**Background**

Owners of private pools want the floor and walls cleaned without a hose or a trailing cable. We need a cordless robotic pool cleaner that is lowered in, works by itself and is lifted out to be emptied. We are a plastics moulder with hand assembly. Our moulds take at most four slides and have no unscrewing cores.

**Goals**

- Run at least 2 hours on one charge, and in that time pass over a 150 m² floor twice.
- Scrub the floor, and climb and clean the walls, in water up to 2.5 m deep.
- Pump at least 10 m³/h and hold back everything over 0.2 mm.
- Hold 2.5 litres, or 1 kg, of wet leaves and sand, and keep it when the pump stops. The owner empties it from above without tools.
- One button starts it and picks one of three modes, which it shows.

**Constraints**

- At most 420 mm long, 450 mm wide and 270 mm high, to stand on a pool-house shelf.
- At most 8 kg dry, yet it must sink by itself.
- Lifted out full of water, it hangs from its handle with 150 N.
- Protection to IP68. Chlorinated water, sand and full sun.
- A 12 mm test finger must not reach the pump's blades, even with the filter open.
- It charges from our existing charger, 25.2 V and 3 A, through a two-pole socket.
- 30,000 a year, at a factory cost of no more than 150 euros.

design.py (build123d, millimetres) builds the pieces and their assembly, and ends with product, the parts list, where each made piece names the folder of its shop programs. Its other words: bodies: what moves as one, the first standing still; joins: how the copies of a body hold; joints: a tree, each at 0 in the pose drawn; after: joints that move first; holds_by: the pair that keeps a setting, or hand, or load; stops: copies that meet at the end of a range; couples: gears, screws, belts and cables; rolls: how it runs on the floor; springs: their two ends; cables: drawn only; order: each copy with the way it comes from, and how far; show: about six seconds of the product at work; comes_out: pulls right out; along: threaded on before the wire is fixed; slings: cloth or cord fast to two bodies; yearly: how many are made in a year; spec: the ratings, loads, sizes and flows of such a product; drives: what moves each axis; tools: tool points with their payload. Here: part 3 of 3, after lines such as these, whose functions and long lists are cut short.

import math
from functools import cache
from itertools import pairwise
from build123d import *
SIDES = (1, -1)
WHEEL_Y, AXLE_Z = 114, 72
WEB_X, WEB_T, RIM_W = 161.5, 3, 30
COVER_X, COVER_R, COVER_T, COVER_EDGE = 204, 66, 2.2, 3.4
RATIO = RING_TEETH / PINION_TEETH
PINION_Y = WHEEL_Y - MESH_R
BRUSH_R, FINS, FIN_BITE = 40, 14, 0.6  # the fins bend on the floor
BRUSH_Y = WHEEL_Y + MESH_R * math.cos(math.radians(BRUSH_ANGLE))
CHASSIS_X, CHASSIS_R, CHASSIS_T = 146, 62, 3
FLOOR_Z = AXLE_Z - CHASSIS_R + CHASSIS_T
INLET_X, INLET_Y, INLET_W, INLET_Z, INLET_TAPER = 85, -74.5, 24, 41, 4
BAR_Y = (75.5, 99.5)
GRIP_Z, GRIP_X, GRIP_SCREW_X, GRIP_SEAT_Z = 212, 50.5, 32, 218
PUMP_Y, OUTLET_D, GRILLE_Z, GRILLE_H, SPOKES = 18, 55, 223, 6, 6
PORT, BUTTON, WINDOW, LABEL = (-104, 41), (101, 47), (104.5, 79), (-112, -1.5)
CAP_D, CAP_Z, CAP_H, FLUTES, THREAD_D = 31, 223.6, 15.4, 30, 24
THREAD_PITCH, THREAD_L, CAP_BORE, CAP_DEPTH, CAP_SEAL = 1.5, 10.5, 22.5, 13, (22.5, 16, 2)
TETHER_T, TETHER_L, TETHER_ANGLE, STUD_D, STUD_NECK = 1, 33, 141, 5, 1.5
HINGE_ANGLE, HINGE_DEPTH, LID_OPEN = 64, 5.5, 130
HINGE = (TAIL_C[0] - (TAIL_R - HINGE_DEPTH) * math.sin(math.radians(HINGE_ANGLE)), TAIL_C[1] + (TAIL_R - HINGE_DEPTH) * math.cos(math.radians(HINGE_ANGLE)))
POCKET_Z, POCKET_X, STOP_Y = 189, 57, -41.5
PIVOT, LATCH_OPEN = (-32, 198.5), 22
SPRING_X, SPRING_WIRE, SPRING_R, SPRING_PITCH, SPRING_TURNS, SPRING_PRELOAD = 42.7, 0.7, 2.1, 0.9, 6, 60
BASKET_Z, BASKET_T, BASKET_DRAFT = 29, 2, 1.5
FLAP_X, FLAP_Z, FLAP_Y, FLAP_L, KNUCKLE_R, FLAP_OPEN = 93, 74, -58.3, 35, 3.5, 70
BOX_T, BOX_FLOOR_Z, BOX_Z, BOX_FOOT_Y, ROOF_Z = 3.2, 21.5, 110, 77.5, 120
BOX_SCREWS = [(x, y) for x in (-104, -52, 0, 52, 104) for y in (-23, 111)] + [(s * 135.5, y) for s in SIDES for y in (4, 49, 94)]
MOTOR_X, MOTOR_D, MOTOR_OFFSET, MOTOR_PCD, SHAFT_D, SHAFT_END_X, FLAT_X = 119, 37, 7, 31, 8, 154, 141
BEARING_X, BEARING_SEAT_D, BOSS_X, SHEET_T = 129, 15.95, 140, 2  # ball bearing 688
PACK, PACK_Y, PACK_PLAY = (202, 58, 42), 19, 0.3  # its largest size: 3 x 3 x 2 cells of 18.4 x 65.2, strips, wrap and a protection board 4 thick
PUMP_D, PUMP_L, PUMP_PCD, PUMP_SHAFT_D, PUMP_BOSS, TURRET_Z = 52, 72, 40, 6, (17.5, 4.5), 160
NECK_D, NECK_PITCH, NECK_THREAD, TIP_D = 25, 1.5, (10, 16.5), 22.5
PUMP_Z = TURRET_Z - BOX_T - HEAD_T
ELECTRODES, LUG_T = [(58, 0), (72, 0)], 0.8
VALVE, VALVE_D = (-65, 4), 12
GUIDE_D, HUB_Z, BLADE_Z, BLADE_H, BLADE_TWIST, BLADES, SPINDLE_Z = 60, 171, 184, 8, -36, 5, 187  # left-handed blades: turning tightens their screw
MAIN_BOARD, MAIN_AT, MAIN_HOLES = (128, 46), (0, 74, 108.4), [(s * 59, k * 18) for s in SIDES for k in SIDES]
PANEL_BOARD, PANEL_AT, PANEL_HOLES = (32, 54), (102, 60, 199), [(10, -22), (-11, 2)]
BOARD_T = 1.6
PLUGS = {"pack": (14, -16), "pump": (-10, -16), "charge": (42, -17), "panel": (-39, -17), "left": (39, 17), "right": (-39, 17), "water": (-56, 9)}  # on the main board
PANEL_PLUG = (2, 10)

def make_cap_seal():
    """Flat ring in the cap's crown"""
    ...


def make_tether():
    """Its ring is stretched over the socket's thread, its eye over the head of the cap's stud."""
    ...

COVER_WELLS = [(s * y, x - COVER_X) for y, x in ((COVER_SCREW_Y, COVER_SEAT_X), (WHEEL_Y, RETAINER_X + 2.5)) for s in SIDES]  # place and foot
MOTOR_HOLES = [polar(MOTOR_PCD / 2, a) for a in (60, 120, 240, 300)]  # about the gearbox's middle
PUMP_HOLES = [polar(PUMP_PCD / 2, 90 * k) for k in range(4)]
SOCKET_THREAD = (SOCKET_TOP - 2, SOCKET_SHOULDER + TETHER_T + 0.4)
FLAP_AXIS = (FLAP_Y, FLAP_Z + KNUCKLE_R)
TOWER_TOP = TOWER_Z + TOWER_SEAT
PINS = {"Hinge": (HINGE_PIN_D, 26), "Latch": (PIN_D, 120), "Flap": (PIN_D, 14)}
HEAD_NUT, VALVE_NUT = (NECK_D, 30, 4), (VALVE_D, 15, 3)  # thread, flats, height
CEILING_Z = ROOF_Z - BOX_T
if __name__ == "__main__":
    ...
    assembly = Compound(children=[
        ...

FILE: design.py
        Pos(*PORT, CAP_Z + CAP_DEPTH - CAP_SEAL[2]) * make_cap_seal(),  # Cap seal-1
        Pos(*PORT, CAP_Z - TETHER_T - 0.2) * Rot(0, 0, TETHER_ANGLE) * make_tether(),  # Tether-1
    ])


# ---- The product

BLACK, BLUE, WHITE, GREY, DARK, NATURAL = "#16181b plastic", "#2fa9ee plastic", "#e2e0e8 plastic", "#bfc0bd plastic", "#2b2f34 plastic", "#f1eee2 plastic"
MADE = {
    "Chassis": ("ABS", BLACK), "Body": ("ASA", BLACK), "Top shell": ("ASA", BLUE), "Handle cup": ("ASA", BLUE), "Handle grip": ("ASA", BLUE),
    "Right shutter": ("ABS", BLACK), "Left shutter": ("ABS", BLACK),
    "Label": ("PVC", "#f2d41c plastic"), "Float": ("foam", "white plastic"), "Drain flap": ("rubber EPDM", "black rubber"), "Drain bar": ("ABS", BLACK),
    "Lid": ("ASA", WHITE), "Lid gasket": ("foam", "black rubber"), "Latch": ("PC", "#1482e6 plastic"), "Latch spring": ("stainless spring steel 301", "stainless steel"),
    "Basket frame": ("PP", "#f0f0f0 plastic"), "Basket floor": ("PP", "#f0f0f0 plastic"), "Inlet flap": ("acetal (POM)", BLACK),
    "Front mesh": ("fabric", "#aab2b6 plastic"), "Rear mesh": ("fabric", "#aab2b6 plastic"), "Side mesh": ("fabric", "#aab2b6 plastic"),
    "Track": ("TPU", GREY), "Drive wheel": ("PA6-GF30", DARK), "Idler": ("PA6-GF30", DARK), "Wheel bush": ("acetal (POM)", NATURAL), "Wheel retainer": ("acetal (POM)", NATURAL),
    "Side cover": ("ASA", "#1d2024 plastic"), "Screw plug": ("TPE", "#1d2024 plastic"), "Drive pinion": ("acetal (POM)", NATURAL), "Brush gear": ("acetal (POM)", NATURAL),
    "Brush bush": ("acetal (POM)", NATURAL), "Brush support": ("acetal (POM)", DARK), "Brush core": ("ABS", DARK), "Brush sleeve": ("rubber EPDM", "#24282b rubber"),
    "Box tub": ("PC-ABS V0", BLACK), "Box cover": ("PC-ABS V0", BLACK), "Box seal": ("silicone", "#c8502a rubber"),
    "Right bracket": ("galvanised steel DX51D", "zinc steel"), "Left bracket": ("galvanised steel DX51D", "zinc steel"), "Pump head": ("aluminium 6061-T6", "aluminium"),
    "Battery pad": ("foam", "black rubber"), "Battery clamp": ("ABS V0", BLACK), "Impeller": ("PA6-GF30", "#1668c8 plastic"), "Flow guide": ("ABS", BLACK),
    "Main board": ("FR4", "green plastic"), "Panel board": ("FR4", "green plastic"),
    "Button seal": ("silicone", "white rubber"), "Button dome": ("silicone", "black rubber"), "Button bezel": ("PC-ABS V0", BLUE), "Mode window": ("PC", "#07080f plastic"),
    "Charging cap": ("PC", "clear"), "Cap seal": ("silicone", "white rubber"), "Tether": ("silicone", "clear"),
}
SCREWS = {  # the ISO 7045 screws have a locking patch
    "TAPPING 4x12": ("Shell", "Skirt", "Support", "Brush", "Bracket", "Clamp"),
    "TAPPING 4x16": ("Handle", "Nose", "Wheel", "Cover", "Box", "Ear"),
    "TAPPING 3x10": ("Drain", "Grip", "Guide", "Main board", "Socket"),
    "TAPPING 3x8": ("Panel board", "Bezel", "Window"),
    "ISO7045 M3x6": ("Gearmotor",),
    "ISO7045 M3x8": ("Impeller",),
    "ISO7045 M4x8": ("Pinion",),
    "ISO7045 M4x10": ("Pump", "Electrode"),
}
STAINLESS = {"material": "stainless steel 316", "finish": "stainless steel"}
GEARMOTOR = "geared DC motor 24 V 10 W, 37 mm, 50:1, 130 rpm, 0.4 N m, with Hall encoder, 12 mm pilot nose and 8 mm D shaft on ball bearings"
PUMP_MOTOR = "brushless DC pump motor 24 V 65 W, 52 x 72 mm, 3000 rpm, with built-in driver, thermal cut-out and 6 mm D shaft"


def thread(d, pitch, x, y, z0, z1, male=False):
    return {"male": male, "d": d, "pitch": pitch, "from": [x, y, z0], "to": [x, y, z1]}


pieces = {name: {"folder": name.lower().replace(" ", "_"), "material": material, "finish": finish} for name, (material, finish) in MADE.items()}
pieces |= {f"{name} screw": {"bought": size, **STAINLESS} for size, names in SCREWS.items() for name in names}

pieces |= {f"{name} pin": {"bought": f"grooved pin {d} x {length}, A4", **STAINLESS} for name, (d, length) in PINS.items()}
pieces |= {
    "Gearmotor": {"bought": GEARMOTOR, "finish": "zinc steel", "grams": 370, "threads": [thread(3, 0.5, x - MOTOR_OFFSET, y, 0, -6) for x, y in MOTOR_HOLES]},
    "Drive shaft": {"bought": GEARMOTOR, **STAINLESS, "grams": 18, "threads": [thread(4, 0.7, 0, 0, SHAFT_END_X - MOTOR_X, SHAFT_END_X - MOTOR_X - 9)]},
    "Pump motor": {"bought": PUMP_MOTOR, "finish": "zinc steel", "grams": 660, "threads": [thread(4, 0.7, *at, 0, -8) for at in PUMP_HOLES]},
    "Pump shaft": {"bought": PUMP_MOTOR, **STAINLESS, "grams": 10, "threads": [thread(3, 0.5, 0, 0, SPINDLE_Z - PUMP_Z, SPINDLE_Z - PUMP_Z - 9)]},
    "Bearing outer ring": {"bought": "BEARING 688"},
    "Bearing inner ring": {"bought": "BEARING 688"},
    "Drive shaft seal": {"bought": "radial lip seal 8 x 18 x 5, FKM, greased", "material": "rubber FKM", "finish": "#5a3a28 rubber", "grams": 2},
    "Pump shaft seal": {"bought": "radial lip seal 6 x 16 x 5, FKM, greased", "material": "rubber FKM", "finish": "#5a3a28 rubber", "grams": 2},
    **{f"{name} O-ring": {"bought": f"ORING {size}", "material": "rubber EPDM"} for name, size in (("Socket", "16x2"), ("Head", "26x2"), ("Valve", "12x1.5"), ("Electrode", "4x1"))},
    "Window O-ring": {"bought": "O-ring 30 x 1.5, laid round its land", "material": "rubber EPDM", "finish": "black rubber"},
    "Head nut": {"bought": "gland lock nut M25 x 1.5, A4", **STAINLESS, "threads": [thread(NECK_D, NECK_PITCH, 0, 0, 0, HEAD_NUT[2])]},
    "Valve nut": {"bought": "gland lock nut M12 x 1.5, A4", **STAINLESS, "threads": [thread(VALVE_D, 1.5, 0, 0, 0, VALVE_NUT[2])]},
    "Relief valve": {"bought": "one-way battery relief valve M12 x 1.5, IP68, opens at 0.3 bar", "material": "PA6-GF30", "finish": "black plastic", "grams": 4, "threads": [thread(VALVE_D, 1.5, 0, 0, -1, -9, True)]},
    "Electrode nut": {"bought": "ISO4032 M4", **STAINLESS},
    "Electrode lug": {"bought": "crimp ring terminal M4, 0.5 mm2", "material": "copper", "finish": "zinc steel", "grams": 0.6},
    "Battery pack": {"bought": "lithium-ion battery pack 6S3P 18650, 22.2 V 7.8 Ah, with protection board whose thermistor stops charge over 45 C and discharge over 65 C", "finish": "#2a62c4 plastic", "grams": 900},
    "Charging socket": {"bought": "keyed two-pole flange socket IP68, 30 V 5 A", "material": "PBT-GF30", "finish": "white plastic", "grams": 18, "threads": [thread(THREAD_D, THREAD_PITCH, 0, 0, *SOCKET_THREAD, True)]},
}
pieces["Pump head"]["threads"] = [thread(NECK_D, NECK_PITCH, 0, 0, *NECK_THREAD, True)]
pieces["Charging cap"]["threads"] = [thread(THREAD_D, THREAD_PITCH, 0, 0, 0, THREAD_L)]
pieces["Tether"]["flexible"] = pieces["Latch spring"]["flexible"] = True


def copies(name, count):
    return [f"{name}-{k + 1}" for k in range(count)]


def hinge(name, at, on="frame", axis=(1, 0, 0), **more):
    return {"name": name, "type": "hinge", "on": on, "moves": name, "at": list(at), "axis": list(axis), **more}


def put(way, travel, *names, **more):
    return {"put": list(names), "from": list(way), "travel": travel, **more}


def from_sides(name, travel, count=2):
    """Odd copies go in from the right, even ones from the left."""
    return [put((s, 0, 0), travel, *copies(name, count)[k::2]) for k, s in enumerate(SIDES)]


def plug(name):
    """Where a lead meets its plug on the main board."""
    x, y = PLUGS[name]
    return (MAIN_AT[0] - x, MAIN_AT[1] + y, MAIN_AT[2] - BOARD_T - 8)


def lead(d, finish, *stops):
    return {"d": d, "finish": finish, "through": [["frame", list(at), list(way)] for at, way in stops]}


UP, DOWN, AHEAD, RIGHT, LEFT = (0, 0, 1), (0, 0, -1), (0, 1, 0), (1, 0, 0), (-1, 0, 0)
HANDS = list(zip(("right", "left"), SIDES, (1, 2)))
MESH_COPIES = ["Front mesh-1", "Rear mesh-1", *copies("Side mesh", 2)]
bodies = {
    "frame": ["Chassis-1"],
    "impeller": ["Pump shaft-1", "Impeller-1", "Impeller screw-1"],
    "lid": ["Lid-1", "Lid gasket-1", *copies("Latch spring", 2)],
    "latch": ["Latch-1", "Latch pin-1"],
    "basket": ["Basket frame-1", "Basket floor-1", *MESH_COPIES],
    "flap": ["Inlet flap-1", *copies("Flap pin", 2)],
    "cap": ["Charging cap-1", "Cap seal-1"],
}
joints, couples, joins, motor_steps = [], [], [], []
for hand, s, k in HANDS:
    bodies[f"{hand} wheel"] = [f"Drive wheel-{k}"]
    bodies[f"{hand} idler"] = [f"Idler-{k}"]
    bodies[f"{hand} motor"] = [f"{name}-{k}" for name in ("Drive shaft", "Bearing inner ring", "Drive pinion", "Pinion screw")]
    bodies[f"{hand} brush"] = [f"{name}-{k}" for name in ("Brush gear", "Brush core", "Brush sleeve", "Brush screw")]
    joints += [hinge(f"{hand} {name}", (s * x, y, z)) for name, x, y, z in (("wheel", WEB_X, WHEEL_Y, AXLE_Z), ("idler", WEB_X, -WHEEL_Y, AXLE_Z), ("motor", BEARING_X, PINION_Y, AXLE_Z), ("brush", CHASSIS_X, BRUSH_Y, BRUSH_R))]
    couples += [
        {"follows": f"{hand} motor", "drive": f"{hand} wheel", "ratio": RATIO, "between": [f"Drive pinion-{k}", f"Drive wheel-{k}"]},
        {"follows": f"{hand} brush", "drive": f"{hand} wheel", "ratio": RATIO, "between": [f"Brush gear-{k}", f"Drive wheel-{k}"]},
        {"follows": f"{hand} idler", "drive": f"{hand} wheel", "between": [f"Idler-{k}", f"Drive wheel-{k}"], "belt": f"Track-{k}"},
    ]
    # The bearing's inner ring is a push fit on its shaft
    joins += [[f"{name}-{k}", host, "press"] for name, host in (("Bearing outer ring", "Box tub-1"), ("Drive shaft seal", "Box tub-1"), ("Bearing inner ring", f"Drive shaft-{k}"), ("Brush sleeve", f"Brush core-{k}"), ("Hinge pin", "Body-1"), ("Flap pin", "Inlet flap-1"), ("Float", "Chassis-1"))]
    joins += [[f"Screw plug-{n}", f"Side cover-{k}", "press"] for n in range(k, 2 * len(COVER_WELLS) + 1, 2)]
    motor_steps += [
        {"group": f"{hand} drive", "steps": [
            {"put": [f"Gearmotor-{k}", f"Drive shaft-{k}"]},
            put((s, 0, 0), 40, f"{hand.title()} bracket-1"),
            put((s, 0, 0), 10, *copies("Gearmotor screw", 8)[4 * k - 4:4 * k]),
        ]},
        put((s, 0, 0), 15, f"Bearing outer ring-{k}", f"Bearing inner ring-{k}"),
        # A sleeve in the seal's empty seat backs the inner ring, and the shaft is drawn home against it by its M4 thread
        {"put": [f"@{hand} drive"], "path": [[-s * 36, 0, 0], [0, 0, 90]]},
    ]

product = {
    "name": "Cordless tracked pool cleaner",
    "yearly": 30000,
    "pieces": pieces,
    "bodies": bodies,
    "joins": joins + [
        *[[name, "Pump head-1", "press"] for name in copies("Pump shaft seal", 2)],
        ["Latch pin-1", "Latch-1", "press"],
        ["Cap seal-1", "Charging cap-1", "press"],
        ["Label-1", "Top shell-1", "glue"],
        ["Lid gasket-1", "Lid-1", "glue"],
        *[[name, "Battery clamp-1", "glue"] for name in copies("Battery pad", 2)],
        ["Basket floor-1", "Basket frame-1", "weld"],
        *[["Basket frame-1", mesh, "overmould"] for mesh in MESH_COPIES],
    ],
    "joints": joints + [
        hinge("impeller", (0, PUMP_Y, TURRET_Z), axis=UP),
        hinge("lid", (0, *HINGE), range=[0, LID_OPEN], after={"latch": -LATCH_OPEN}),
        hinge("latch", (0, *PIVOT), on="lid", range=[-LATCH_OPEN, 0]),
        {"name": "basket", "type": "slide", "on": "frame", "moves": "basket", "at": [0, -100, 110], "axis": list(UP), "range": [0, 200], "comes_out": True, "holds_by": "hand", "after": {"latch": -LATCH_OPEN, "lid": LID_OPEN}},
        hinge("flap", (0, *FLAP_AXIS), on="basket", range=[-FLAP_OPEN, 0], holds_by="load"),
        {"name": "cap", "type": "screw", "on": "frame", "moves": "cap", "at": [*PORT, CAP_Z], "axis": list(UP), "pitch": THREAD_PITCH, "range": [0, 7 * 360], "comes_out": True, "holds_by": ["Cap seal-1", "Charging socket-1"]},
    ],
    "stops": [
        {"joint": "lid", "at": LID_OPEN, "between": ["Lid-1", "Body-1"]},
        {"joint": "latch", "at": -LATCH_OPEN, "between": ["Latch-1", "Lid-1"]},
        {"joint": "flap", "at": -FLAP_OPEN, "between": ["Inlet flap-1", "Basket frame-1"]},
    ],
    "couples": couples,
    "slings": [["Tether-1", "frame", "cap"]],
    # The wheels run in the tracks, and the tracks on the floor; each side has its own motor, and their speeds steer the robot
    "rolls": {"along": list(AHEAD), "wheels": [[f"{hand} {wheel}", bodies[f"{hand} {wheel}"][0]] for hand, _, _ in HANDS for wheel in ("wheel", "idler")], "driven_by": "right wheel"},
    "tools": [{"on": "Basket floor-1", "at": [0, -100, BASKET_Z], "payload_kg": 1}],  # wet leaves and sand
    "springs": [{"copy": f"Latch spring-{k}", "from": ["lid", [s * (SPRING_X + 2), STOP_Y + 0.3, PIVOT[1] - 7.5]], "to": ["latch", [s * (SPRING_X + 2), PIVOT[0] + 4.4, PIVOT[1] + 4.85]]} for _, s, k in HANDS],
    "drives": [
        *[{"joint": f"{hand} wheel", "by": [f"Gearmotor-{k}", f"Drive shaft-{k}"], "rated": 1.5, "peak": 4, "speed": 173, "brake": False} for hand, _, k in HANDS],
        {"joint": "impeller", "by": ["Pump motor-1", "Pump shaft-1"], "rated": 0.16, "peak": 0.3, "speed": 16600, "brake": False},
    ],
    # Rails: the pack gives 22.2 V (25.2 full), 8 A at most, through fuse F1 and transistor Q1, which the button switches; U1 makes 3.3 V, 0.5 A.
    # Left and right gearmotor: bridges U4 and U5, limited to 1.1 A, with their encoders on the controller U2, by the six-core leads on J4 and J5.
    # Pump motor: transistor Q3, 3 A running and 5 A peak, by two wires on J3; U6 amplifies its shunt. Inertial sensor U3: on the main board.
    # Water sensor: two electrodes in the box's roof, by two wires on J7; the pump runs only while the pool joins them.
    # Button and three mode lamps: panel board, by the six-core lead on J6. A press stops the drives through U2; held for 2 s it resets U2
    # through timer U7, whatever the program does, so that all drives stop, and Q1 cuts their supply when the finger lifts.
    # Charging socket: 25.2 V, 3 A, by two wires on J2.
    # Unlike leads within each other's reach have unlike plugs: gearmotors JST XH and panel PH, pack NV and pump VH.
    "cables": [
        *[lead(2.2, colour, ((-62, 33 - x, BOX_FLOOR_Z + PACK[2]), UP), ((-74, 33 - x, 73), LEFT), ((-86, 33 - x, 80), UP), ((-74, 35 - x, 87), RIGHT), ((-30, 48 - x, 86), RIGHT), ((plug("pack")[0] + x, *plug("pack")[1:]), UP)) for x, colour in ((-2.5, "red plastic"), (2.5, "black plastic"))],
        *[lead(2, colour, ((s * 15.3, PUMP_Y + 2.4, PUMP_Z - PUMP_L - 4), AHEAD), ((plug("pump")[0] + 2 * s, 46, PUMP_Z - PUMP_L - 4), AHEAD), ((plug("pump")[0] + 2 * s, plug("pump")[1], 87), UP), ((plug("pump")[0] + 2 * s, *plug("pump")[1:]), UP)) for s, colour in ((1, "red plastic"), (-1, "black plastic"))],
        *[lead(3.5, "grey plastic", ((s * (MOTOR_X - 96), 66, 64), (-s, 0, 0)), ((s * 11, 57, 48), DOWN), ((s * 8, 68, 35), AHEAD), ((s * 6, 79, 50), UP), ((s * 9, 84, 74), UP), ((s * 26, 88, 88), (s, 0, 0)), (plug(hand), UP)) for hand, s, _ in HANDS],
        lead(3.5, "grey plastic", ((PANEL_AT[0] + PANEL_PLUG[0], PANEL_AT[1] + PANEL_PLUG[1], PANEL_AT[2] - 6), DOWN), ((98, 62, 114), DOWN), ((76, 53, 91), LEFT), ((52, 53, 88), LEFT), (plug("panel"), UP)),
        *[lead(1.8, colour, ((PORT[0] + x, PORT[1], TOWER_TOP - 12), DOWN), ((PORT[0] + x, PORT[1] + 3, 114), DOWN), ((-78, 50 + 2 * x, 92), RIGHT), ((-54, 53 + 2 * x, 90), RIGHT), ((plug("charge")[0] - x, *plug("charge")[1:]), UP)) for x, colour in ((-1.25, "red plastic"), (1.25, "black plastic"))],
        *[lead(1.2, "blue plastic", ((x, y + 13, CEILING_Z - 1.6), AHEAD), ((x, 36, 101), (0, 1, -0.4)), ((plug("water")[0] + 6 + side, 72, 92), AHEAD), ((plug("water")[0] + side, *plug("water")[1:]), UP)) for (x, y), side in zip(ELECTRODES, (-1.25, 1.25))],
    ],
    "order": [
        {"put": ["Chassis-1"]},
        put(DOWN, 15, "Drain flap-1"),
        put(DOWN, 15, "Drain bar-1"),
        put(DOWN, 15, *copies("Drain screw", 3)),
        {"group": "box", "steps": [
            {"put": ["Box tub-1"]},
            *motor_steps,
            put(UP, 100, *copies("Bracket screw", 2)),
            *from_sides("Drive shaft seal", 25),
            put(UP, 100, "Battery pack-1"),
            {"group": "clamp", "steps": [{"put": ["Battery clamp-1"]}, put(DOWN, 40, *copies("Battery pad", 2))]},
            put(UP, 90, "@clamp"),
            put(UP, 100, *copies("Clamp screw", 2)),
            put(UP, 10, "Box seal-1"),
            {"group": "cover", "steps": [
                {"put": ["Box cover-1"]},
                put(UP, 10, "Valve O-ring-1", *copies("Electrode O-ring", 2)),
                put(UP, 15, "Relief valve-1", *copies("Electrode screw", 2)),
                put(DOWN, 15, "Valve nut-1", *copies("Electrode lug", 2)),
                put(DOWN, 15, *copies("Electrode nut", 2)),
                {"group": "pump", "steps": [
                    {"put": ["Pump head-1"]},
                    *[put(DOWN, 20, name) for name in copies("Pump shaft seal", 2)],
                    put(DOWN, 45, "Pump motor-1", "Pump shaft-1"),
                    put(UP, 20, *copies("Pump screw", len(PUMP_HOLES))),
                    put(UP, 35, "Head O-ring-1"),
                ]},
                put(DOWN, 85, "@pump"),
                put(UP, 30, "Head nut-1"),
                put(UP, 10, "Socket O-ring-1"),
                put(UP, 20, "Charging socket-1"),
                put(UP, 30, *copies("Socket screw", 2)),
                put(UP, 10, "Button seal-1"),
                put(UP, 10, "Button dome-1"),
                put(UP, 15, "Button bezel-1"),
                put(UP, 15, *copies("Bezel screw", 2)),
                put(UP, 10, "Window O-ring-1"),
                put(UP, 10, "Mode window-1"),
                put(DOWN, 105, *copies("Window screw", 2)),
                put(DOWN, 105, "Panel board-1"),
                put(DOWN, 105, *copies("Panel board screw", 2)),
                put(DOWN, 30, "Main board-1"),
                put(DOWN, 30, *copies("Main board screw", 4)),
            ]},
            put(UP, 50, "@cover"),
            put(UP, 20, *copies("Box screw", len(BOX_SCREWS))),
            put(UP, 20, "Impeller-1"),
            put(UP, 20, "Impeller screw-1"),
            put(UP, 25, "Flow guide-1"),
            put(UP, 15, *copies("Guide screw", 4)),
        ]},
        put(UP, 150, "@box"),
        put(UP, 20, *copies("Ear screw", 4)),
        put(UP, 70, "Right shutter-1", "Left shutter-1"),
        put(UP, 30, *copies("Float", 2)),
        {"group": "top", "steps": [
            {"put": ["Body-1"]},
            {"group": "shell", "steps": [{"put": ["Top shell-1"]}, put(UP, 5, "Label-1"), put(DOWN, 30, "Handle grip-1"), put(DOWN, 20, *copies("Grip screw", 2)), put(DOWN, 55, "Handle cup-1")]},
            put(UP, 55, "@shell"),
            put(DOWN, 20, *copies("Shell screw", 2), *copies("Handle screw", 2)),
        ]},
        put(UP, 160, "@top"),
        put(DOWN, 50, *copies("Nose screw", 2)),
        *from_sides("Skirt screw", 20, 4),
        {"group": "basket", "steps": [
            {"put": ["Basket floor-1"]},
            put(UP, 15, "Inlet flap-1"),
            *from_sides("Flap pin", 18),
            {"group": "sieve", "steps": [{"put": MESH_COPIES}, put(DOWN, 180, "Basket frame-1")]},  # the frame is moulded over the meshes
            put(UP, 60, "@sieve"),
        ]},
        put(UP, 200, "@basket"),
        {"group": "lid", "steps": [
            {"put": ["Lid-1"]},
            put(DOWN, 40, "Lid gasket-1"),
            put(UP, 20, *copies("Latch spring", 2)),
            put(UP, 30, "Latch-1"),
            put(RIGHT, 200, "Latch pin-1"),
        ]},
        {"put": ["@lid"], "path": [[0, -3, 0], [0, 0, 110]]},
        *from_sides("Hinge pin", 30),
        *[put((-s, 0, 0), 10, f"Brush bush-{k}") for _, s, k in HANDS],
        {"group": "brush", "steps": [
            {"put": ["Brush support-1"]},
            *[step for hand, s, k in HANDS for step in (put((s, 0, 0), 15, f"Brush core-{k}"), put((s, 0, 0), 140, f"Brush sleeve-{k}"))],
        ]},
        put(DOWN, 80, "@brush"),
        put(DOWN, 90, *copies("Support screw", 2)),
        *from_sides("Brush gear", 40),
        *from_sides("Brush screw", 50),
        *from_sides("Drive pinion", 25),
        *from_sides("Pinion screw", 15),
        *from_sides("Wheel bush", 50, 4),
        *from_sides("Drive wheel", 45),
        *from_sides("Idler", 45),
        *from_sides("Wheel retainer", 40, 4),
        *from_sides("Track", 40),
        *from_sides("Side cover", 45),
        *from_sides("Wheel screw", 60, 4),
        *from_sides("Cover screw", 55, 4),
        *from_sides("Screw plug", 10, 2 * len(COVER_WELLS)),
        put(UP, 15, "Tether-1"),
        {"group": "cap", "steps": [{"put": ["Charging cap-1"]}, put(DOWN, 15, "Cap seal-1")]},
        put(UP, 15, "@cap"),  # the tether's eye is held aside, and pressed over the stud last
    ],
    "show": [
        {"move": {"right wheel": -300, "left wheel": -300, "impeller": 1800, "flap": -FLAP_OPEN}, "seconds": 1.8, "steady": True},
        {"move": {"right wheel": -100, "left wheel": -100, "impeller": 3000}, "seconds": 1.2, "steady": True},
        {"move": {"flap": 0, "latch": -LATCH_OPEN}, "seconds": 0.5},
        {"move": {"lid": LID_OPEN}, "seconds": 1.2},
        {"move": {"basket": 190, "latch": 0}, "seconds": 1.3},
    ],
    "spec": {
        "size": [2 * COVER_X, 2 * (WHEEL_Y + AXLE_Z), None],
        "grams": 7200,
        "volts": 22.2,
        "watts": 75,
        "ip": 68,
        "run_hours": 2,
        "loads": [{"on": "Top shell-1", "newtons": 150, "way": list(UP), "at": [0, sum(BAR_Y) / 2, GRIP_SEAT_Z + 10]}],  # lifted out by the handle, full of water
        "flows": [{"of": "water", "bar": 0.03, "in": [0, INLET_Y, FLOOR_Z + 2], "out": [12, PUMP_Y, GRILLE_Z - 2], "open": {"flap": -FLAP_OPEN}}],
    },
}
